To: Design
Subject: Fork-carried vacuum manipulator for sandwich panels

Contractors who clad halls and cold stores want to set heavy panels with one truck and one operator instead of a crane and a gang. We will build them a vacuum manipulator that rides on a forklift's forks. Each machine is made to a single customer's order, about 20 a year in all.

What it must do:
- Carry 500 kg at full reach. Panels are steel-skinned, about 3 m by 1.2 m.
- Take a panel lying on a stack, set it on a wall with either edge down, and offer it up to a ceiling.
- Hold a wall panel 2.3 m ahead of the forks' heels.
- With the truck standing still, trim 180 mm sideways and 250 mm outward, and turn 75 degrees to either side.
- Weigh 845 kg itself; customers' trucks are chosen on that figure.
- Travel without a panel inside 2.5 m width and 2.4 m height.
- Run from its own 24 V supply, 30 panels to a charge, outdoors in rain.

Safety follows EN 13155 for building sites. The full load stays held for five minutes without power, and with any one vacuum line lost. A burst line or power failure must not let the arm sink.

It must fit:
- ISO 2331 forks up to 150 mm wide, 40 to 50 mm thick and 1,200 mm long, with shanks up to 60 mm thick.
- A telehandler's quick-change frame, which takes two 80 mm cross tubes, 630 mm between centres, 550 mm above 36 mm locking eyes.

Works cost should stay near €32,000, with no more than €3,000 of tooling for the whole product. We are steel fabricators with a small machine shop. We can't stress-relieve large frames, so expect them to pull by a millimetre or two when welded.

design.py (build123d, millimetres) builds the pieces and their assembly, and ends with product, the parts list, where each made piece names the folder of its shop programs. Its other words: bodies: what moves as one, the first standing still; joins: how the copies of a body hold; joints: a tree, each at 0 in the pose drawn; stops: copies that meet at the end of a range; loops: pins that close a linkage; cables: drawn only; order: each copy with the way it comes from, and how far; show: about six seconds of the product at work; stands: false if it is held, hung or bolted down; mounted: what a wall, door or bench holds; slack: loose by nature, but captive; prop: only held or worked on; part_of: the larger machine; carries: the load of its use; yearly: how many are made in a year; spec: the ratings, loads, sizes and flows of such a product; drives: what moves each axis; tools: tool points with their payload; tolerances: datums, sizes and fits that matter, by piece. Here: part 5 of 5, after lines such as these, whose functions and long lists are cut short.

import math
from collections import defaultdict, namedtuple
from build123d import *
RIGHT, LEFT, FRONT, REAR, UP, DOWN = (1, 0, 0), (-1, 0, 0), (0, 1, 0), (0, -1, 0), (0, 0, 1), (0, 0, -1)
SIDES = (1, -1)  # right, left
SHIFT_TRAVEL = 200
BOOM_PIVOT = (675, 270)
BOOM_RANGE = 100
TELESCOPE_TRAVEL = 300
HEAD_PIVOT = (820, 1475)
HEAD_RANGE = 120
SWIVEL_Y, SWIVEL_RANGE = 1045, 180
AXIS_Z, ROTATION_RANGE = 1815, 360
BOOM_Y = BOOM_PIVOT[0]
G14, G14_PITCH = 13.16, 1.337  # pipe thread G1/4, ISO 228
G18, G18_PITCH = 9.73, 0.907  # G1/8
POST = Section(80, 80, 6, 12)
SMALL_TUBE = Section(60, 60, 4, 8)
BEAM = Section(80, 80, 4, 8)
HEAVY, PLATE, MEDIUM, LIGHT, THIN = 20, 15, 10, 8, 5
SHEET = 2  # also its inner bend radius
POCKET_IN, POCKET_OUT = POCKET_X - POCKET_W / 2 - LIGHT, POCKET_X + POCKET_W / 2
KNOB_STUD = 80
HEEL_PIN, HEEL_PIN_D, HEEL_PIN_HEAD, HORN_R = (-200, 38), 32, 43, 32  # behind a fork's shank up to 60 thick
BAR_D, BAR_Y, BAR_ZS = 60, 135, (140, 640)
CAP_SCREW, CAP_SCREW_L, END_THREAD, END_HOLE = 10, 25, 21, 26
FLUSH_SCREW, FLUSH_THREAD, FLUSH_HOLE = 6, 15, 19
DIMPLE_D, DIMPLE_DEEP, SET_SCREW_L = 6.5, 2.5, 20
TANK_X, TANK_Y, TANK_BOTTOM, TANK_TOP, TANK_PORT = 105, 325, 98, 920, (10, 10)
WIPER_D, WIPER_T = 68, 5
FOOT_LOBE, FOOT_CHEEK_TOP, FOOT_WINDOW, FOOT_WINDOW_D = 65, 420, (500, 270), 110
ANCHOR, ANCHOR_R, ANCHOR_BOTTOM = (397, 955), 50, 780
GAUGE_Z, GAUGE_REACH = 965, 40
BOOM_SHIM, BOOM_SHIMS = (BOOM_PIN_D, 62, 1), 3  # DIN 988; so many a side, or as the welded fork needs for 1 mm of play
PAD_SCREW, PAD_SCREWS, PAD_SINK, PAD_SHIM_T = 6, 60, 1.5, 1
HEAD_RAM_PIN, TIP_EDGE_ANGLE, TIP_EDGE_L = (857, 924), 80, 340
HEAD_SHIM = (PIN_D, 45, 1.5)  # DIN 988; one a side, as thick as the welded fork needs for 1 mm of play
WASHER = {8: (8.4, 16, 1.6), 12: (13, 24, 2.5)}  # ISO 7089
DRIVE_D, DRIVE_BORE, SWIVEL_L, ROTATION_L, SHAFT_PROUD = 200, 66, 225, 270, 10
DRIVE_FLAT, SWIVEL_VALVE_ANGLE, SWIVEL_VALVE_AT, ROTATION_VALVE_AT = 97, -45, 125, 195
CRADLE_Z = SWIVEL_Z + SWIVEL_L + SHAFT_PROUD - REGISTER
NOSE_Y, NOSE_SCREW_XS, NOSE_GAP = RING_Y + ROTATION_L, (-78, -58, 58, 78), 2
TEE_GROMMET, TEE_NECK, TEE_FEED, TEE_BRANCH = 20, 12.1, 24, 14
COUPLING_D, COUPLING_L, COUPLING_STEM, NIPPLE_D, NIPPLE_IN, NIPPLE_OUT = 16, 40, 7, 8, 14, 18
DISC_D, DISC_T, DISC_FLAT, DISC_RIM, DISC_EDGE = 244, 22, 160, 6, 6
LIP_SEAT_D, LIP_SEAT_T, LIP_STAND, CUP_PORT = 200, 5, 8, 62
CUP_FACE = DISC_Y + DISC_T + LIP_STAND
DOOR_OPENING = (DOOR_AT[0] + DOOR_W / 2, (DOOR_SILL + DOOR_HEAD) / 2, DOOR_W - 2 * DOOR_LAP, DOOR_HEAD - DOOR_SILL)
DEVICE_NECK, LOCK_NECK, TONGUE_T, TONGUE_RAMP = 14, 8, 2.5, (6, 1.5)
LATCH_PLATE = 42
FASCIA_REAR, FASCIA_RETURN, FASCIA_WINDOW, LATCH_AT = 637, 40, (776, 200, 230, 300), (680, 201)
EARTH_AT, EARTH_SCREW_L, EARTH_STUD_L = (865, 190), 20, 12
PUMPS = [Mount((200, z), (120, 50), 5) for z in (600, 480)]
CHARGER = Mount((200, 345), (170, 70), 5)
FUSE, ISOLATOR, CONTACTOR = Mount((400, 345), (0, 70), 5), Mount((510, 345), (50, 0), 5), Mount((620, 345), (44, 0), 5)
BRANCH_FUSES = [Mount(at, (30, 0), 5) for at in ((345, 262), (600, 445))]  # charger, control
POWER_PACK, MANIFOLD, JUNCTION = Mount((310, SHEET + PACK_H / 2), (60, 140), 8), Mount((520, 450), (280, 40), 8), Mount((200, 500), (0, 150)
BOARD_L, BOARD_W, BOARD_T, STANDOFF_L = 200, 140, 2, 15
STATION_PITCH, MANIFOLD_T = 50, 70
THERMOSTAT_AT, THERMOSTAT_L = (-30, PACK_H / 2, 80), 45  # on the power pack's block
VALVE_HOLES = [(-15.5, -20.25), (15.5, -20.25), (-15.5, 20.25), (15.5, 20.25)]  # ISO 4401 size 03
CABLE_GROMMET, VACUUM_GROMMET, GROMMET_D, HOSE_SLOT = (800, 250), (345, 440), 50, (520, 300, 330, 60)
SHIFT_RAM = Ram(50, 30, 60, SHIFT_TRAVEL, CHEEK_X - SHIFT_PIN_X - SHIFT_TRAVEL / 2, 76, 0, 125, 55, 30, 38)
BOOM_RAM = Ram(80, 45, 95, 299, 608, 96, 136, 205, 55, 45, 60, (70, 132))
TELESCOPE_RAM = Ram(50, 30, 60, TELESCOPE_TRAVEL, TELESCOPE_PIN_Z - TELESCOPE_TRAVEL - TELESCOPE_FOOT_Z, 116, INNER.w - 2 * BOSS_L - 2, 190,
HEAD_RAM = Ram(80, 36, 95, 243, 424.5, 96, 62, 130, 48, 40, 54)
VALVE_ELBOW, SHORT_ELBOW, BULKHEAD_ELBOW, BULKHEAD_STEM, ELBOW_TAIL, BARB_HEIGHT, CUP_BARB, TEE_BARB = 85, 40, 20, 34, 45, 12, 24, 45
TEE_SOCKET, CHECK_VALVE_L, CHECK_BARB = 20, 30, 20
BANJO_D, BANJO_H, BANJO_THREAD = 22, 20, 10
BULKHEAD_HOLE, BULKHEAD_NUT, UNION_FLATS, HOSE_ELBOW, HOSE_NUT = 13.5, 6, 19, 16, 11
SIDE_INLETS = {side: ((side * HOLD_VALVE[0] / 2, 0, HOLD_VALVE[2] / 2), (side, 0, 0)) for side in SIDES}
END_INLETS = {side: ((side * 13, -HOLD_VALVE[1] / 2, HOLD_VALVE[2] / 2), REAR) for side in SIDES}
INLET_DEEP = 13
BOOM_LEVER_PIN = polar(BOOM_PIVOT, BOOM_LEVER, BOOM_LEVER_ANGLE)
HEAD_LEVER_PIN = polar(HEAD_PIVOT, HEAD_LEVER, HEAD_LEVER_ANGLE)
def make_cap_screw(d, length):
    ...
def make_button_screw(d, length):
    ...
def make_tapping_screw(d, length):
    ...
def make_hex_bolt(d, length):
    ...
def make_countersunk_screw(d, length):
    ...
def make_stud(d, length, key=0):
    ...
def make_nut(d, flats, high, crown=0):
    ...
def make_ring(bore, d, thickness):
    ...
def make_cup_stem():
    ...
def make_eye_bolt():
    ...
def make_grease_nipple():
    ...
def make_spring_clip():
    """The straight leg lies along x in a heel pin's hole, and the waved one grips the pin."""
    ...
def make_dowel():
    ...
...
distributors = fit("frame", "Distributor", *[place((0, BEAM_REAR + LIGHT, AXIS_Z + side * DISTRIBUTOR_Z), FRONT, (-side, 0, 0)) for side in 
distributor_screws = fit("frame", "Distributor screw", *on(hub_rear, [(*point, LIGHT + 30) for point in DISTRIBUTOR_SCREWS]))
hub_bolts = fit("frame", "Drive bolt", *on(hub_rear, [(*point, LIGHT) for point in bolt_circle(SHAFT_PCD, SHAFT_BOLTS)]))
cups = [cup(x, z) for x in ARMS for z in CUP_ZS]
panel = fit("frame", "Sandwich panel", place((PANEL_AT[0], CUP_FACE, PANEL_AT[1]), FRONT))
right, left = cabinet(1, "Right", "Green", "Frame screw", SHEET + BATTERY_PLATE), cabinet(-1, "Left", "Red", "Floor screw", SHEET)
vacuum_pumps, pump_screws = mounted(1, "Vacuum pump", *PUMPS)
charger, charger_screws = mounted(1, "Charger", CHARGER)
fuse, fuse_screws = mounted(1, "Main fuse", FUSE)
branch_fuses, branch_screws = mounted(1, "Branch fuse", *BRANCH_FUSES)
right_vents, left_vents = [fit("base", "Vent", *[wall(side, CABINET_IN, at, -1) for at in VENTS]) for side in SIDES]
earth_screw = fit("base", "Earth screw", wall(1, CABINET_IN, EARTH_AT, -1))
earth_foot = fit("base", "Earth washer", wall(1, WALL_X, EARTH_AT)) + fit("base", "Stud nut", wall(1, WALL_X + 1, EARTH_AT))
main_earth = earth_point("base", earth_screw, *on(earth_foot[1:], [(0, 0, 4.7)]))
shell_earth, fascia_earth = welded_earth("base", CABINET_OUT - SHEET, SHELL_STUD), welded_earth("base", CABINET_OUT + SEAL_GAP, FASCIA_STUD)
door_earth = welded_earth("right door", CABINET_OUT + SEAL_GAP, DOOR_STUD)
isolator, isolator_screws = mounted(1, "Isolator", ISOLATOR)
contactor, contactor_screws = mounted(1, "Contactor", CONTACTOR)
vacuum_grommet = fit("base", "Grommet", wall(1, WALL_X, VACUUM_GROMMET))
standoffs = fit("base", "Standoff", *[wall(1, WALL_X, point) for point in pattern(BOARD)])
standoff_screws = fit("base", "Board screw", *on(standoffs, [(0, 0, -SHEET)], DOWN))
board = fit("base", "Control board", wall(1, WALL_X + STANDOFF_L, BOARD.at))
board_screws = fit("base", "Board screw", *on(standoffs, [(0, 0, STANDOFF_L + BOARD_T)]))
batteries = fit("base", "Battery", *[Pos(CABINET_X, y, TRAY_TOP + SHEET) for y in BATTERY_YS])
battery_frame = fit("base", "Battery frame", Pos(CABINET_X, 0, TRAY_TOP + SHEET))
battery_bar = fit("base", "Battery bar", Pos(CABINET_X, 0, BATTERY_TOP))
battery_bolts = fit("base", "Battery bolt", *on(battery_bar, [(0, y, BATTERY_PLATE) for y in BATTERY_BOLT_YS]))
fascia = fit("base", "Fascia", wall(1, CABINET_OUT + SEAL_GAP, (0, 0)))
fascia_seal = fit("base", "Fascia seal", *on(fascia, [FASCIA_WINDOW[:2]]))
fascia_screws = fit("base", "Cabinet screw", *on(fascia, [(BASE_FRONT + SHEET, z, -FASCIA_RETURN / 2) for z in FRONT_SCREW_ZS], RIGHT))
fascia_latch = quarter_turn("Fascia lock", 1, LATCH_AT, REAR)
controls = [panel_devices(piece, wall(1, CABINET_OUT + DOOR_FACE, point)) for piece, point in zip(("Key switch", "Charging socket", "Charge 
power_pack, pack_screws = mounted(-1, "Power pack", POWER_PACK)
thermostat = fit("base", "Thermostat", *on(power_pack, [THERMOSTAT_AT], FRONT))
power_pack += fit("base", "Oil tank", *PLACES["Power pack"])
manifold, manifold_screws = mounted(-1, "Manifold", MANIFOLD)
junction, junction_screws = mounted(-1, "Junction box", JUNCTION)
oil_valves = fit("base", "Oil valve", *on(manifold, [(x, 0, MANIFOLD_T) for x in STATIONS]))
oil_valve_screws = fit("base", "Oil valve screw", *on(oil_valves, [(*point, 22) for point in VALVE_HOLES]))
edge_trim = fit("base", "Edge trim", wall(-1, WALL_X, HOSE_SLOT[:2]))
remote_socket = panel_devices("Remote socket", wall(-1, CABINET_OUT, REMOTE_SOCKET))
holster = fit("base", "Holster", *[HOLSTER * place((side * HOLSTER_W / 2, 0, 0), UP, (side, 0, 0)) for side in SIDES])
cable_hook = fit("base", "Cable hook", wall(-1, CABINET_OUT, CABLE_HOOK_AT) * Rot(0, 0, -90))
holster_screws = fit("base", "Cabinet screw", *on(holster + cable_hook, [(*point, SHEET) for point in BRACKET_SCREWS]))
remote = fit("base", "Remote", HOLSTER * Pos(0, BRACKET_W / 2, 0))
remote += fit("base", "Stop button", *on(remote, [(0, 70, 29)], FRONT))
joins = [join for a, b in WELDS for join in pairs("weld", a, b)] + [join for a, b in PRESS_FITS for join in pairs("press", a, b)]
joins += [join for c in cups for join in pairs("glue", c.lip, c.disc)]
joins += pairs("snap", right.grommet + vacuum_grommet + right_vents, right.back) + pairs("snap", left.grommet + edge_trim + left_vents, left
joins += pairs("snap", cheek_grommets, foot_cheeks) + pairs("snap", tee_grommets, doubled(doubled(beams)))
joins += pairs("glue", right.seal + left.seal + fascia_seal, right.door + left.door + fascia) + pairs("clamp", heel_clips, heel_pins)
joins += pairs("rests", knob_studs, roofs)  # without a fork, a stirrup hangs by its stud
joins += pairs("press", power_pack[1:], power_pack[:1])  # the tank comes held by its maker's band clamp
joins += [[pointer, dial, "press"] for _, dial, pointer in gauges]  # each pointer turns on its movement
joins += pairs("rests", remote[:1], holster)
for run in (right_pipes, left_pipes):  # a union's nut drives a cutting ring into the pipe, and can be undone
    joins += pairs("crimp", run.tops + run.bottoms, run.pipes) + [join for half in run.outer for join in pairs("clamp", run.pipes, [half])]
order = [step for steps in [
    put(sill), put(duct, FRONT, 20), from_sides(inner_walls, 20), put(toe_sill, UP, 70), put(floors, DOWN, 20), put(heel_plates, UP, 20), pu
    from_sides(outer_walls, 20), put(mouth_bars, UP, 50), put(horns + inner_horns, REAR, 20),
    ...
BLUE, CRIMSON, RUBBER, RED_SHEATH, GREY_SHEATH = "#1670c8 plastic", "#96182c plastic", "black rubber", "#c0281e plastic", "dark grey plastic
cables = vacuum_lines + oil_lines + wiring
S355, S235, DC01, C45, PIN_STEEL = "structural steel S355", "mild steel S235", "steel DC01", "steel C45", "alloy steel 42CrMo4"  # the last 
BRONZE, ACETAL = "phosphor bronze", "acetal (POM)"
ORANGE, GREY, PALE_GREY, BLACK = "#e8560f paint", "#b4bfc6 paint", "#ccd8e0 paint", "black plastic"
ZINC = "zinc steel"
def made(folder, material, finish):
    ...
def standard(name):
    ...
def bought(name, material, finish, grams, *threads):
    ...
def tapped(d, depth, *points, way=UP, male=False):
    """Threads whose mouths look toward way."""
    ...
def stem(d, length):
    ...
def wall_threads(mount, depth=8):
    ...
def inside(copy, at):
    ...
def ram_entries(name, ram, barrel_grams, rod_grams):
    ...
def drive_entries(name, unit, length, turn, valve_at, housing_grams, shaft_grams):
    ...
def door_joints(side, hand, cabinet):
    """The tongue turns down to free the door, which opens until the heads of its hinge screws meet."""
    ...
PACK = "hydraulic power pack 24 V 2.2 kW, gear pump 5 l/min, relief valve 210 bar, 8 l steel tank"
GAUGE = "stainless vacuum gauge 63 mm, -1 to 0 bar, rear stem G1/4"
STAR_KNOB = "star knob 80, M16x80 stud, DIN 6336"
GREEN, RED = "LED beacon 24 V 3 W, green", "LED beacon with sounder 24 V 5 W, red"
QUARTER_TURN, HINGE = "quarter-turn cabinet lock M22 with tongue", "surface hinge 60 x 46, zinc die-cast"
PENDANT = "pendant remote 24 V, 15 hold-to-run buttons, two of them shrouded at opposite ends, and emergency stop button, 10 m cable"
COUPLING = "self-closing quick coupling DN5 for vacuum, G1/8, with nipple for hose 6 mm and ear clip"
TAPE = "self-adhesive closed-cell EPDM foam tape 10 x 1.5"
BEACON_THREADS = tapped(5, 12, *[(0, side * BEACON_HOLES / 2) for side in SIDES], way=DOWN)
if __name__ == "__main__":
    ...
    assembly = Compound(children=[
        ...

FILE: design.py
        *[at * piece for piece in [make_gauge_dial()] for at in PLACES["Gauge dial"]],  # Gauge dial
        *[at * piece for piece in [make_gauge_pointer()] for at in PLACES["Gauge pointer"]],  # Gauge pointer
        *[at * piece for piece in [make_cup_stem()] for at in PLACES["Cup stem"]],  # Cup stem
        *[at * piece for piece in [make_eye_bolt()] for at in PLACES["Eye bolt"]],  # Eye bolt
        *[at * piece for piece in [make_grease_nipple()] for at in PLACES["Grease nipple"]],  # Grease nipple
        *[at * piece for piece in [make_lined_bush()] for at in PLACES["Head bush"]],  # Head bush
        *[at * piece for piece in [make_ring(*BOOM_SHIM)] for at in PLACES["Boom shim"]],  # Boom shim
        *[at * piece for piece in [make_ring(*HEAD_SHIM)] for at in PLACES["Head shim"]],  # Head shim
        *[at * piece for piece in [make_ring(BAR_D, WIPER_D, WIPER_T)] for at in PLACES["Wiper"]],  # Wiper
        *[at * piece for piece in [make_tube_plug(POST)] for at in PLACES["Post plug"]],  # Post plug
        *[at * piece for piece in [make_tube_plug(BEAM)] for at in PLACES["Beam plug"]],  # Beam plug
        *[at * piece for piece in [make_tube_plug(SMALL_TUBE)] for at in PLACES["Small plug"]],  # Small plug
        *[at * piece for piece in [make_knob()] for at in PLACES["Fork clamp knob"]],  # Fork clamp knob
        *[at * piece for piece in [make_knob_stud()] for at in PLACES["Fork clamp stud"]],  # Fork clamp stud
        *[at * piece for piece in [make_spring_clip()] for at in PLACES["Heel clip"]],  # Heel clip
        *[at * piece for piece in [make_battery()] for at in PLACES["Battery"]],  # Battery

        *[at * piece for piece in [make_hex_bolt(8, 230)] for at in PLACES["Battery bolt"]],  # Battery bolt
        *[at * piece for piece in [make_junction_box()] for at in PLACES["Junction box"]],  # Junction box
        *[at * piece for piece in [make_charger()] for at in PLACES["Charger"]],  # Charger
        *[at * piece for piece in [make_fuse()] for at in PLACES["Main fuse"]],  # Main fuse
        *[at * piece for piece in [make_isolator()] for at in PLACES["Isolator"]],  # Isolator
        *[at * piece for piece in [make_contactor()] for at in PLACES["Contactor"]],  # Contactor
        *[at * piece for piece in [make_nut(4, 7, STANDOFF_L)] for at in PLACES["Standoff"]],  # Standoff
        *[at * piece for piece in [make_beacon_base()] for at in PLACES["Green beacon base"]],  # Green beacon base
        *[at * piece for piece in [make_beacon_lens()] for at in PLACES["Green beacon lens"]],  # Green beacon lens
        *[at * piece for piece in [make_beacon_base()] for at in PLACES["Red beacon base"]],  # Red beacon base
        *[at * piece for piece in [make_beacon_lens()] for at in PLACES["Red beacon lens"]],  # Red beacon lens
        *[at * piece for piece in [make_key_switch()] for at in PLACES["Key switch"]],  # Key switch
        *[at * piece for piece in [make_socket()] for at in PLACES["Charging socket"]],  # Charging socket
        *[at * piece for piece in [make_socket()] for at in PLACES["Remote socket"]],  # Remote socket
        *[at * piece for piece in [make_charge_meter()] for at in PLACES["Charge meter"]],  # Charge meter
        *[at * piece for piece in [make_lock()] for at in PLACES["Lock"]],  # Lock
        *[at * piece for piece in [make_lock(LATCH_PLATE)] for at in PLACES["Fascia lock"]],  # Fascia lock
        *[at * piece for piece in [make_lock_tongue()] for at in PLACES["Lock tongue"]],  # Lock tongue
        *[at * piece for piece in [make_nut(22, 27, 5)] for at in PLACES["Panel nut"]],  # Panel nut
        *[at * piece for piece in [make_hinge_frame_leaf()] for at in PLACES["Hinge frame leaf"]],  # Hinge frame leaf
        *[at * piece for piece in [make_hinge_door_leaf()] for at in PLACES["Hinge door leaf"]],  # Hinge door leaf
        *[at * piece for piece in [make_grommet(GROMMET_D, SHEET)] for at in PLACES["Grommet"]],  # Grommet
        *[at * piece for piece in [make_grommet(FOOT_WINDOW_D, PLATE)] for at in PLACES["Cheek grommet"]],  # Cheek grommet
        *[at * piece for piece in [make_branch_fuse()] for at in PLACES["Branch fuse"]],  # Branch fuse
        *[at * piece for piece in [make_edge_trim()] for at in PLACES["Edge trim"]],  # Edge trim
        *[at * piece for piece in [make_seal(DOOR_OPENING)] for at in PLACES["Door seal"]],  # Door seal
        *[at * piece for piece in [make_seal(FASCIA_WINDOW)] for at in PLACES["Fascia seal"]],  # Fascia seal
        *[at * piece for piece in [make_vent()] for at in PLACES["Vent"]],  # Vent
        *[at * piece for piece in [make_remote()] for at in PLACES["Remote"]],  # Remote
        *[at * piece for piece in [make_stop_button()] for at in PLACES["Stop button"]],  # Stop button
        *[at * piece for piece in [make_panel()] for at in PLACES["Sandwich panel"]],  # Sandwich panel
        *[at * piece for piece in [make_countersunk_screw(CAP_SCREW, CAP_SCREW_L)] for at in PLACES["Cap screw"]],  # Cap screw
        *[at * piece for piece in [make_countersunk_screw(PAD_SCREW, 16)] for at in PLACES["Pad screw"]],  # Pad screw
        *[at * piece for piece in [make_cap_screw(12, 20)] for at in PLACES["Tie bolt"]],  # Tie bolt
        *[at * piece for piece in [make_hex_bolt(8, 40)] for at in PLACES["Collar bolt"]],  # Collar bolt
        *[at * piece for piece in [make_hex_bolt(8, 45)] for at in PLACES["Clamp bolt"]],  # Clamp bolt
        *[at * piece for piece in [make_hex_bolt(12, 35)] for at in PLACES["Steady bolt"]],  # Steady bolt
        *[at * piece for piece in [make_cap_screw(12, 40)] for at in PLACES["Drive bolt"]],  # Drive bolt
        *[at * piece for piece in [make_cap_screw(10, 80)] for at in PLACES["Strap bolt"]],  # Strap bolt
        *[at * piece for piece in [make_hex_bolt(8, 35)] for at in PLACES["Ring screw"]],  # Ring screw
        *[at * piece for piece in [make_cap_screw(8, 10)] for at in PLACES["Floor screw"]],  # Floor screw
        *[at * piece for piece in [make_cap_screw(6, 30)] for at in PLACES["Holding valve screw"]],  # Holding valve screw
        *[at * piece for piece in [make_cap_screw(5, 45)] for at in PLACES["Device screw"]],  # Device screw
        *[at * piece for piece in [make_cap_screw(5, 35)] for at in PLACES["Distributor screw"]],  # Distributor screw
        *[at * piece for piece in [make_cap_screw(5, 30)] for at in PLACES["Oil valve screw"]],  # Oil valve screw
        *[at * piece for piece in [make_tapping_screw(4.8, 13)] for at in PLACES["Cabinet screw"]],  # Cabinet screw
        *[at * piece for piece in [make_button_screw(5, 10)] for at in PLACES["Beacon screw"]],  # Beacon screw
        *[at * piece for piece in [make_button_screw(5, 12)] for at in PLACES["Guard screw"]],  # Guard screw
        *[at * piece for piece in [make_button_screw(5, 8)] for at in PLACES["Unit screw"]],  # Unit screw
        *[at * piece for piece in [make_button_screw(8, 16)] for at in PLACES["Pack screw"]],  # Pack screw
        *[at * piece for piece in [make_button_screw(4, 8)] for at in PLACES["Board screw"]],  # Board screw
        *[at * piece for piece in [make_stud(6, SET_SCREW_L, 3)] for at in PLACES["Set screw"]],  # Set screw
        *[at * piece for piece in [make_countersunk_screw(FLUSH_SCREW, 16)] for at in PLACES["Flush screw"]],  # Flush screw
        *[at * piece for piece in [make_nut(10, 16, 8.4, 3)] for at in PLACES["Eye nut"]],  # Eye nut
        *[at * piece for piece in [make_button_screw(5, EARTH_SCREW_L)] for at in PLACES["Earth screw"]],  # Earth screw
        *[at * piece for piece in [make_nut(5, 8, 4.7, 1.5)] for at in PLACES["Earth nut"]],  # Earth nut
        *[at * piece for piece in [make_nut(5, 8, 4.7)] for at in PLACES["Stud nut"]],  # Stud nut
        *[at * piece for piece in [make_toothed_washer()] for at in PLACES["Earth washer"]],  # Earth washer
        *[at * piece for piece in [make_weld_stud()] for at in PLACES["Earth stud"]],  # Earth stud
        *[at * piece for piece in [make_cap_screw(8, 16)] for at in PLACES["Frame screw"]],  # Frame screw
        *[at * piece for piece in [make_nut(20, 30, 18, 6)] for at in PLACES["Rod nut"]],  # Rod nut
        *[at * piece for piece in [make_ring(21, 37, 3)] for at in PLACES["Rod washer"]],  # Rod washer
        *[at * piece for piece in [make_ring(*WASHER[12])] for at in PLACES["Steady washer"]],  # Steady washer
        *[at * piece for piece in [make_ring(*WASHER[8])] for at in PLACES["Ring washer"]],  # Ring washer
        *[at * piece for piece in [make_dowel()] for at in PLACES["Dowel"]],  # Dowel
    ])

product = {
    "name": "Fork-carried vacuum manipulator for sandwich panels, 500 kg",
    "yearly": 20,
    "part_of": "forklift truck",
    "stands": False,  # at work; parked upright it stands on its pockets
    "mounted": nose_pads + jaws,  # each fork carries a nose pad and holds a jaw down; the heel pins keep the machine on
    "pieces": {
        "Sill": made("sill", S355, ORANGE),
        "Cable duct": made("cable_duct", S355, ORANGE),
        "Post": made("post", S355, ORANGE),
        "Pocket inner wall": made("pocket_inner_wall", S355, ORANGE),
        "Pocket outer wall": made("pocket_outer_wall", S355, ORANGE),
        "Pocket floor": made("pocket_floor", S355, ORANGE),
        "Heel plate": made("heel_plate", S355, ORANGE),
        "Tray": made("tray", S355, ORANGE),
        "Clamp bridge": made("clamp_bridge", S355, ORANGE),
        "Mouth bar": made("mouth_bar", S355, ORANGE),
        "Knee plate": made("knee_plate", S355, ORANGE),
        "Outer hook plate": made("outer_hook_plate", S355, ORANGE),
        "Inner hook plate": made("inner_hook_plate", S355, ORANGE),
        "Hook tube": made("hook_tube", S355, ORANGE),
        "Lock eye": made("lock_eye", S355, ORANGE),
        "Tie pad": made("tie_pad", S355, ORANGE),
        "Shift lug": made("shift_lug", S355, ORANGE),
        "Tie beam": made("tie_beam", S355, ORANGE),
        "Valve plate": made("valve_plate", S355, ORANGE),
        "Reservoir": made("reservoir", S355, ORANGE),
        "Reservoir cap": made("reservoir_cap", S355, ORANGE),
        "Anchor lug": made("anchor_lug", S355, ORANGE),
        "Foot cheek": made("foot_cheek", S355, ORANGE),
        "Drive cheek": made("drive_cheek", S355, ORANGE),
        "Upper cheek": made("upper_cheek", S355, ORANGE),
        "Bush housing": made("bush_housing", S355, ORANGE),
        "Catch arm": made("catch_arm", S355, ORANGE),
        "Catch stub": made("catch_stub", S355, ORANGE),
        "Catch gusset": made("catch_gusset", S355, ORANGE),
        "Outer boom": made("outer_boom", S355, ORANGE),
        "Foot plate": made("foot_plate", S355, ORANGE),
        "Boom hub": made("boom_hub", S355, ORANGE),
        "Collar": made("collar", S355, ORANGE),
        "Right clamp pad": made("right_clamp_pad", S355, ORANGE),
        "Left clamp pad": made("left_clamp_pad", S355, ORANGE),
        "Head lug": made("head_lug", S355, ORANGE),
        "Head hub": made("head_hub", S355, ORANGE),
        "Drive seat": made("drive_seat", S355, ORANGE),
        "Head flange": made("head_flange", S355, ORANGE),
        "Steady ring": made("steady_ring", S355, ORANGE),
        "Cradle base": made("cradle_base", S355, ORANGE),
        "Rear ring": made("rear_ring", S355, ORANGE),
        "Cradle gusset": made("cradle_gusset", S355, ORANGE),
        "Ring bar": made("ring_bar", S355, ORANGE),
        "Front ring": made("front_ring", S355, ORANGE),
        "Hub rear plate": made("hub_rear_plate", S355, ORANGE),
        "Hub disc": made("hub_disc", S355, ORANGE),
        "Hub rim": made("hub_rim", S355, ORANGE),
        "Hub front plate": made("hub_front_plate", S355, ORANGE),
        "Beam": made("beam", S355, ORANGE),
        "Arm": made("arm", S355, ORANGE),
        "Inner boom": made("inner_boom", S355, ZINC),
        "Boom cap": made("boom_cap", S355, ZINC),
        "Right tip cheek": made("tip_cheek", S355, ZINC),
        "Left tip cheek": made("tip_cheek", S355, ZINC),
        "Guard": made("guard", DC01, ZINC),
        "Pad shim": made("pad_shim", DC01, ZINC),
        "Keeper half": made("keeper_half", S235, ZINC),
        "Strap": made("strap", S235, ZINC),
        "Cup bar": made("cup_bar", S235, ZINC),
        "Battery frame": made("battery_frame", S235, ZINC),
        "Battery bar": made("battery_bar", S235, ZINC),
        "Pipe": made("pipe", S235, ZINC),
        "Pin cap": made("pin_cap", C45, ZINC),
        "Large cap": made("large_cap", C45, ZINC),
        "Flush cap": made("flush_cap", C45, ZINC),
        "Short pin": made("short_pin", PIN_STEEL, "chrome"),
        "Flush pin": made("flush_pin", PIN_STEEL, "chrome"),
        "Fork pin": made("fork_pin", PIN_STEEL, "chrome"),
        "Long pin": made("long_pin", PIN_STEEL, "chrome"),
        "Boom pin": made("boom_pin", PIN_STEEL, "chrome"),
        "Lever pin": made("lever_pin", PIN_STEEL, "chrome"),
        "Guide bar": made("guide_bar", PIN_STEEL, "chrome"),
        "Guide bush": made("guide_bush", BRONZE, "bronze"),
        "Boom bush": made("boom_bush", BRONZE, "bronze"),
        "Guide half": made("guide_half", ACETAL, BLACK),
        "Wear pad": made("wear_pad", ACETAL, BLACK),
        "Right back": made("right_back", DC01, GREY),
        "Left back": made("left_back", DC01, GREY),
        "Right shell": made("right_shell", DC01, GREY),
        "Left shell": made("left_shell", DC01, GREY),
        "Lid": made("lid", DC01, GREY),
        "Slope": made("slope", DC01, GREY),
        "Door": made("door", DC01, GREY),
        "Holster": made("holster", DC01, GREY),
        "Fascia": made("fascia", DC01, PALE_GREY),
        "Cup disc": made("cup_disc", "aluminium 6061-T6", "aluminium"),
        "Cup lip": made("cup_lip", "rubber EPDM", "black rubber"),
        "Cup spring": made("cup_spring", "stainless steel 304", "stainless steel"),
        "Control board": made("control_board", "FR4", "green plastic"),
        "Clamp roof": made("clamp_roof", S355, ORANGE),
        "Clamp cheek": made("clamp_cheek", S355, ORANGE),
        "Clamp jaw": made("clamp_jaw", S355, ORANGE),
        "Heel horn": made("heel_horn", S355, ORANGE),
        "Heel pin": made("heel_pin", C45, ZINC),
        "Pin stop": made("pin_stop", S355, ORANGE),
        "Tip pin stop": made("tip_pin_stop", S355, ZINC),
        "Pin boss": made("pin_boss", S355, ZINC),
        "Cable hook": made("cable_hook", DC01, GREY),
        "Nose pad": made("nose_pad", S355, ORANGE),
        "Eye backing": made("eye_backing", S355, ORANGE),
        "Pad stop": made("pad_stop", S355, ZINC),
        "Cap screw": standard("ISO10642 M10x25"),
        "Pad screw": standard("ISO10642 M6x16"),
        "Tie bolt": standard("ISO4762 M12x20"),
        "Collar bolt": standard("ISO4017 M8x40"),
        "Clamp bolt": standard("ISO4017 M8x45"),
        "Steady bolt": standard("ISO4017 M12x35"),
        "Drive bolt": standard("ISO4762 M12x40"),
        "Strap bolt": standard("ISO4762 M10x80"),
        "Ring screw": standard("ISO4017 M8x35"),
        "Floor screw": standard("ISO4762 M8x10"),
        "Holding valve screw": standard("ISO4762 M6x30"),
        "Device screw": standard("ISO4762 M5x45"),
        "Distributor screw": standard("ISO4762 M5x35"),
        "Oil valve screw": standard("ISO4762 M5x30"),
        "Cabinet screw": standard("TAPPING 4.8x13"),
        "Beacon screw": standard("ISO7380 M5x10"),
        "Guard screw": standard("ISO7380 M5x12"),
        "Unit screw": standard("ISO7380 M5x8"),
        "Pack screw": standard("ISO7380 M8x16"),
        "Board screw": standard("ISO7380 M4x8"),
        "Set screw": standard("ISO4026 M6x20"),
        "Flush screw": standard("ISO10642 M6x16"),
        "Eye nut": standard("ISO7040 M10"),
        "Earth screw": standard("ISO7380 M5x20"),
        "Stud nut": standard("ISO4032 M5"),
        "Earth nut": standard("ISO7040 M5"),
        "Frame screw": standard("ISO4762 M8x16"),
        "Rod nut": standard("ISO7040 M20"),
        "Rod washer": standard("ISO7089 M20"),
        "Steady washer": standard("ISO7089 M12"),
        "Ring washer": standard("ISO7089 M8"),
        "Dowel": {"bought": "ISO2338 10x30", "finish": "steel"},
        **ram_entries("Shift", SHIFT_RAM, 4300, 2400),
        **ram_entries("Boom", BOOM_RAM, 12200, 8900),
        **ram_entries("Telescope", TELESCOPE_RAM, 5000, 3000),
        **ram_entries("Head", HEAD_RAM, 10700, 4900),
        **drive_entries("Swivel", "helical hydraulic rotary actuator 180 deg, 3000 N m at 200 bar, with its own bearings and stops", SWIVEL_L, -SWIVEL_VALVE_ANGLE, SWIVEL_VALVE_AT, 26000, 17000),
        **drive_entries("Rotation", "helical hydraulic rotary actuator 360 deg, 1700 N m at 200 bar, with its own bearings and stops", ROTATION_L, 0, ROTATION_VALVE_AT, 30000, 20000),
        "Holding valve": bought("double counterbalance valve G1/4, flange mounted, 250 bar", "aluminium", "aluminium", 520,
                                *[tapped(G14, INLET_DEEP, at, way=way) for at, way in (*SIDE_INLETS.values(), *END_INLETS.values())]),
        "Boom barrel pipe": bought("steel pipe 10 x 1.5 with two brazed G1/4 banjos and sealing rings, 250 bar", "steel", ZINC, 90),
        "Banjo bolt": bought("banjo bolt G1/4", "steel", ZINC, 35, tapped(G14, BANJO_THREAD + 2, (0, 0, 2 - BANJO_H), male=True)),
        "Port plug": bought("screw plug G1/4, DIN 908", "steel", ZINC, 16, stem(G14, 11)),
        "Valve elbow": bought("long elbow G1/4 with union nut and crimp sleeve for DN6 hose", "steel", ZINC, 130, stem(G14, 11)),
        "Short elbow": bought("elbow G1/4 with union nut and crimp sleeve for DN6 hose", "steel", ZINC, 100, stem(G14, 11)),
        "Bulkhead elbow": bought("bulkhead elbow G1/4 with union nut and crimp sleeve for DN6 hose", "steel", ZINC, 125, stem(G14, BULKHEAD_STEM)),
        "Bulkhead nut": bought("bulkhead lock nut G1/4", "steel", ZINC, 8, tapped(G14, BULKHEAD_NUT, (0, 0, BULKHEAD_NUT))),
        "Hose elbow": bought("hose end 90 deg, swivel nut G1/4 with 60 deg cone, crimp sleeve for DN6 hose", "steel", ZINC, 90, tapped(G14, HOSE_NUT, (0, 0, -HOSE_NUT), way=DOWN)),
        "Cup elbow": bought("elbow hose barb fitting G1/4, hose 6 mm", "brass", "nickel", 37, stem(G14, 11)),
        "Hose tee": bought("tee G1/4 with male stem, female branch and barb for hose 6 to 8 mm", "brass", "nickel", 60, stem(G14, 8), tapped(G14, 10, (TEE_SOCKET, 0, BARB_HEIGHT), way=RIGHT)),
        "Check valve": bought("vacuum non-return valve G1/4 with barb for hose 6 to 8 mm, opens at 0.02 bar", "brass", "nickel", 55, stem(G14, 9)),
        "Beam tee": bought("tee with a barb for hose 6 mm and two female branches G1/8", "brass", "nickel", 55,
                           *[tapped(G18, COUPLING_STEM + 1, (side * TEE_BRANCH, 0, BARB_HEIGHT), way=(side, 0, 0)) for side in SIDES]),
        "Cup coupling": bought(COUPLING, "brass", "nickel", 36, stem(G18, COUPLING_STEM)),
        "Coupling nipple": bought(COUPLING, "brass", "nickel", 12),
        "Tee grommet": bought("rubber grommet for a 20 mm hole, 4 mm panel, bore 12", "rubber EPDM", "black rubber", 3),
        "Pipe union": bought("cutting-ring union 10L with crimp sleeve for DN6 hose, ISO 8434-1", "steel", ZINC, 60),
        "Right clamp half": bought("pipe clamp half for 3 pipes of 10 mm", "aluminium", "aluminium", 260),
        "Left clamp half": bought("pipe clamp half for 5 pipes of 10 mm", "aluminium", "aluminium", 360),
        "Power pack": bought(PACK, "steel", "#3a3f44 paint", 15500, wall_threads(POWER_PACK, 16), tapped(G14, 14, THERMOSTAT_AT, way=FRONT)),
        "Oil tank": bought(PACK, "steel", "#3a3f44 paint", 9900),

        "Thermostat": bought("oil thermostat G1/4, opens at 70 C, 24 V 2 A, M12 plug", "brass", "brass", 70, stem(G14, 12)),
        "Manifold": bought("load-sensing bar manifold, 6 stations ISO 4401 size 03, ports G1/4, with shuttle valves and three-way pressure compensator, to 200 bar", "aluminium", "aluminium", 4000,
                           wall_threads(MANIFOLD, 16), tapped(5, 11, *[(x + a, b, MANIFOLD_T) for x in STATIONS for a, b in VALVE_HOLES])),
        "Oil valve": bought("4/3 solenoid valve ISO 4401 size 03 with throttle, 24 V 30 W", "cast iron", "#2b4f7e paint", 1900),
        "Vacuum pump": bought("diaphragm vacuum pump 24 V 60 W, 35 l/min, with check valve", "aluminium", "aluminium", 2100, wall_threads(PUMPS[0])),
        "Release valve": bought("bistable 3/2 vacuum solenoid valve, two coils 24 V 8 W, with a contact that closes at release", "aluminium", "black paint", 560),
        "Vacuum filter": bought("vacuum line filter G1/4 with screw-on bowl", "polyamide", BLACK, 130),
        "Vacuum switch": bought("vacuum switch 24 V with through ports, one contact that closes at -0.73 bar and opens at -0.68, one that closes at -0.65", "brass", "nickel", 240),
        "Distributor": bought("vacuum distributor block, 1 inlet and 4 outlets", "aluminium", "aluminium", 200),
        "Gauge tee": bought("gauge tee G1/4, male stem and two female ends", "brass", "nickel", 150, stem(G14, 8),
                            *[tapped(G14, 14, (side * GAUGE_REACH, 0, GAUGE_Z - TANK_TOP - LIGHT), way=(side, 0, 0)) for side in SIDES]),
        "Gauge case": bought(GAUGE, "stainless steel", "chrome", 110, stem(G14, 11)),
        "Gauge dial": bought(GAUGE, "aluminium", "white paint", 4),
        "Gauge pointer": bought(GAUGE, "aluminium", "black paint", 0.4),
        "Cup stem": bought("shoulder screw 10 x 40, M8, ISO 7379, class 12.9, zinc flake", "alloy steel", ZINC, 39, stem(8, 13)),
        "Eye bolt": bought("eye bolt DIN580 M10, 230 kg, steel C15E, zinc-plated", "forged steel C15E", ZINC, 93, stem(10, 17)),
        "Grease nipple": bought("cone-headed lubricating nipple M6", "steel", ZINC, 3, stem(6, 5.5)),
        "Head bush": bought("flanged composite bush 35 x 39 x 26, flange 47", "mild steel strip with sintered bronze and PTFE lining", "tin-plated steel", 53),
        "Boom shim": bought("shim ring 50 x 62 x 1, steel, DIN 988", "steel", "steel", 8.3),
        "Head shim": bought("shim ring 35 x 45 x 1.5, steel, DIN 988", "steel", "steel", 7.4),
        "Wiper": bought("rod wiper 60 x 68 x 5", "rubber NBR", "black rubber", 6),
        "Post plug": bought("tube end plug for tube 80 x 80 x 6", "polyethylene", BLACK, 40),
        "Beam plug": bought("tube end plug for tube 80 x 80 x 4", "polyethylene", BLACK, 40),
        "Small plug": bought("tube end plug for tube 60 x 60 x 4", "polyethylene", BLACK, 22),
        "Fork clamp knob": bought(STAR_KNOB, "pa6, glass-filled", BLACK, 132),
        "Fork clamp stud": bought(STAR_KNOB, "steel", ZINC, 170, stem(16, KNOB_STUD)),
        "Heel clip": bought("R-clip 6 mm, for 26 to 34 mm pin, DIN11024, zinc-plated", "spring steel", ZINC, 62),
        "Battery": bought("AGM deep-cycle battery 12 V 120 Ah, BCI group 31", "lead-acid", "dark grey plastic", 33000),
        "Battery bolt": bought("battery hold-down bolt M8 x 230, hexagon head", "steel", ZINC, 95, tapped(8, 40, (0, 0, -190), male=True)),
        "Junction box": bought("distributor box for 12 valve coils and a thermostat, 24 V 4 A, keyed M12 sockets", "polyamide", "yellow plastic", 350, wall_threads(JUNCTION)),
        "Charger": bought("on-board battery charger 230 V to 24 V 12 A, with 4 A mains fuse and thermal cut-out", "aluminium", "aluminium", 1500, wall_threads(CHARGER)),
        "Main fuse": bought("bolt-down fuse 175 A 32 V in its holder", "polyamide", BLACK, 120, wall_threads(FUSE)),
        "Branch fuse": bought("blade fuse 20 A 32 V in its holder", "polyamide", BLACK, 30, wall_threads(BRANCH_FUSES[0])),
        "Isolator": bought("battery isolator switch 24 V 250 A", "polyamide", "red plastic", 280, wall_threads(ISOLATOR)),
        "Contactor": bought("DC contactor 24 V 150 A, coil 12 W", "steel", BLACK, 450, wall_threads(CONTACTOR)),
        "Standoff": bought("hexagon standoff M4 x 15, female", "brass", "brass", 4, tapped(4, STANDOFF_L, (0, 0, STANDOFF_L))),
        "Green beacon base": bought(GREEN, "ABS", BLACK, 170, BEACON_THREADS),
        "Green beacon lens": bought(GREEN, "PC", "#0f9a3c plastic", 90),
        "Red beacon base": bought(RED, "ABS", BLACK, 220, BEACON_THREADS),
        "Red beacon lens": bought(RED, "PC", "#6e1020 plastic", 90),
        "Key switch": bought("panel key switch 22 mm, 24 V 10 A", "zinc", "dark grey plastic", 70, stem(22, DEVICE_NECK)),
        "Charging socket": bought("panel inlet 22 mm, 3 poles, 230 V 10 A, with cap", "polyamide", BLACK, 30, stem(22, DEVICE_NECK)),
        "Remote socket": bought("panel socket 22 mm, 19 poles, 24 V 5 A, keyed", "polyamide", BLACK, 30, stem(22, DEVICE_NECK)),
        "Charge meter": bought("battery charge meter 24 V 0.5 W with self-powered power-loss buzzer, 22 mm", "ABS", BLACK, 40, stem(22, DEVICE_NECK)),
        "Lock": bought(QUARTER_TURN, "zinc", "black paint", 45, stem(22, LOCK_NECK)),
        "Fascia lock": bought(QUARTER_TURN, "zinc", "chrome", 55, stem(22, LOCK_NECK)),
        "Lock tongue": bought(QUARTER_TURN, "steel", ZINC, 20),
        "Panel nut": bought("panel nut M22x1.5", "brass", "nickel", 10, tapped(22, 5, (0, 0, 5))),
        "Hinge frame leaf": bought(HINGE, "zinc", "black paint", 60),
        "Hinge door leaf": bought(HINGE, "zinc", "black paint", 55),
        "Grommet": bought("rubber grommet for a 50 mm hole, 2 mm panel", "rubber EPDM", "black rubber", 7),
        "Cheek grommet": bought("rubber edge guard ring for a 110 mm hole in 15 mm plate", "rubber EPDM", "black rubber", 35),
        "Edge trim": bought("rubber edge trim for 2 mm sheet", "rubber EPDM", "black rubber", 35),
        "Door seal": bought(TAPE, "foam", "black rubber", 5),
        "Fascia seal": bought(TAPE, "foam", "black rubber", 3),
        "Vent": bought("louvred outlet filter IP54, snap-in, for a 92 x 92 cut-out", "ABS V0", GREY_SHEATH, 70),
        "Earth washer": bought("toothed lock washer 5.3, DIN 6797 A", "spring steel", ZINC, 0.4),
        "Earth stud": bought("weld stud M5 x 12, ISO 13918 PT", "mild steel", "copper", 2, tapped(5, EARTH_STUD_L - 1, (0, 0, EARTH_STUD_L), male=True)),
        "Remote": bought(PENDANT, "polypropylene", "yellow plastic", 900),
        "Stop button": bought(PENDANT, "polyamide", "red plastic", 40),
        "Sandwich panel": {**bought("sandwich wall panel, 60 mm foam core", "steel skins on foam", "#eceeee paint", 40000), "prop": True},
    },
    "bodies": dict(BODIES),
    "joins": joins,
    "tolerances": {"together": [["Head flange", "Steady ring"], ["Ring bar", "Front ring"]]},  # each ring is set on its drive, then reamed and dowelled
    # Every axis ends where its piston meets the end of its barrel.
    "joints": [
        {"name": "side shift", "type": "slide", "on": "base", "moves": "carriage", "at": [0, BAR_Y, BAR_ZS[1]], "axis": RIGHT, "range": [-SHIFT_TRAVEL / 2, SHIFT_TRAVEL / 2]},
        {"name": "boom pitch", "type": "hinge", "on": "carriage", "moves": "boom", "at": [0, *BOOM_PIVOT], "axis": LEFT, "range": [0, BOOM_RANGE]},
        {"name": "telescope", "type": "slide", "on": "boom", "moves": "inner boom", "at": [0, BOOM_Y, COLLAR_TOP], "axis": UP, "range": [-TELESCOPE_TRAVEL, 0]},
        {"name": "head pitch", "type": "hinge", "on": "inner boom", "moves": "head", "at": [0, *HEAD_PIVOT], "axis": RIGHT, "range": [0, HEAD_RANGE]},
        {"name": "swivel", "type": "hinge", "on": "head", "moves": "cradle", "at": [0, SWIVEL_Y, CRADLE_Z], "axis": UP, "range": [-SWIVEL_RANGE / 2, SWIVEL_RANGE / 2]},
        {"name": "rotation", "type": "hinge", "on": "cradle", "moves": "frame", "at": [0, NOSE_Y, AXIS_Z], "axis": FRONT, "range": [-ROTATION_RANGE / 2, ROTATION_RANGE / 2]},
        {"name": "boom cylinder swing", "type": "hinge", "on": "carriage", "moves": "boom barrel", "at": [0, *ANCHOR], "axis": RIGHT},
        {"name": "boom cylinder stroke", "type": "slide", "on": "boom barrel", "moves": "boom rod", "at": [0, *ANCHOR], "axis": boom_ram.axis},
        {"name": "head cylinder swing", "type": "hinge", "on": "inner boom", "moves": "head barrel", "at": [0, *HEAD_RAM_PIN], "axis": RIGHT},
        {"name": "head cylinder stroke", "type": "slide", "on": "head barrel", "moves": "head rod", "at": [0, *HEAD_RAM_PIN], "axis": head_ram.axis},
        *door_joints(1, "right", right),
        *door_joints(-1, "left", left),
        *[{"name": body, "type": "hinge", "on": "base", "moves": body, "at": [side * POCKET_IN, *HEEL_PIN], "axis": RIGHT, "slack": True} for side, body in HEEL_BODIES.items()],
    ],
    "loops": [{"between": ["boom rod", "boom"], "at": [0, *BOOM_LEVER_PIN], "axis": RIGHT}, {"between": ["head rod", "head"], "at": [0, *HEAD_LEVER_PIN], "axis": RIGHT}],
    "stops": [{"joint": joint, "at": end, "between": ram.rod + ram.barrel}
              for joint, ram, ends in (("side shift", shift_ram, (-SHIFT_TRAVEL / 2, SHIFT_TRAVEL / 2)), ("telescope", telescope_ram, (-TELESCOPE_TRAVEL, 0))) for end in ends],
    # At 200 bar a 50/30 cylinder pulls with 25 kN and pushes with 39 kN; an 80 mm piston pushes with 100 kN. The holding valves are the brakes.
    # A peak is the stall force or torque; a rating is what is left after 5% for the seals, 10 bar of back pressure and the pins' friction.
    # Run out and level, the telescope's pad and guide bear 63 kN together; greased, at 0.15, they take 9.5 kN of its 21.9 kN pull.
    # Boom: 15.0 kN m at 100 deg against 13.9, and 8.8 upright against 5.1. Head: 5.7 at 0 deg against 4.6, and pulling 4.9 at 120 deg against 4.0.
    # A lever's torque changes with its angle; each has one rating, that of its tightest pose
    "drives": [
        {"joint": "side shift", "by": shift_ram.barrel + shift_ram.rod, "rated": 21900, "peak": 39000, "speed": 30, "brake": True},
        {"joint": "boom pitch", "by": boom_ram.barrel + boom_ram.rod, "rated": 15000, "peak": 16600, "speed": 4, "brake": True},
        {"joint": "telescope", "by": telescope_ram.barrel + telescope_ram.rod, "rated": 21900, "peak": 39000, "speed": 30, "brake": True},
        {"joint": "head pitch", "by": head_ram.barrel + head_ram.rod, "rated": 4900, "peak": 5800, "speed": 5, "brake": True},
        {"joint": "swivel", "by": swivel_drive, "rated": 3000, "peak": 3000, "speed": 6, "brake": True},
        {"joint": "rotation", "by": rotation_drive, "rated": 1500, "peak": 1700, "speed": 6, "brake": True},
    ],
    "tools": [{"on": hub_front[0], "at": [0, CUP_FACE, AXIS_Z], "payload_kg": 500}],
    "cables": cables,
    "order": order,
    "show": [
        {"move": {"boom pitch": 25, "head pitch": 25, "telescope": -300}, "seconds": 1.1},
        {"move": {"boom pitch": 55, "head pitch": 55, "telescope": 0, "side shift": 100, "swivel": 25}, "seconds": 1.4},
        {"move": {"boom pitch": 0, "head pitch": 0, "swivel": 0, "side shift": -100}, "seconds": 1.2},
        {"move": {"rotation": 90, "side shift": 0}, "seconds": 1},
        {"move": {"head pitch": 90, "rotation": 180}, "seconds": 1.3},
        {"move": {"head pitch": 0, "rotation": 0}, "seconds": 1.5},
    ],
    "carries": [{"on": [c.disc[0] for c in cups], "newtons": 4905}],
    "spec": {"grams": 845000, "volts": 24, "flows": [
        {"of": "air", "bar": -0.7, "in": inside(cups[0].disc[0], (0, CUP_PORT, 1 - DISC_T)), "out": inside(cups[0].elbow[0], (CUP_BARB - 1, 0, BARB_HEIGHT)), "bore": 3.5},
        {"of": "oil", "bar": 200, "in": inside(right_pipes.bottoms[1], (0, 0, 44)), "out": inside(right_pipes.tops[1], (0, 0, 44)), "bore": 5},
    ]},
}
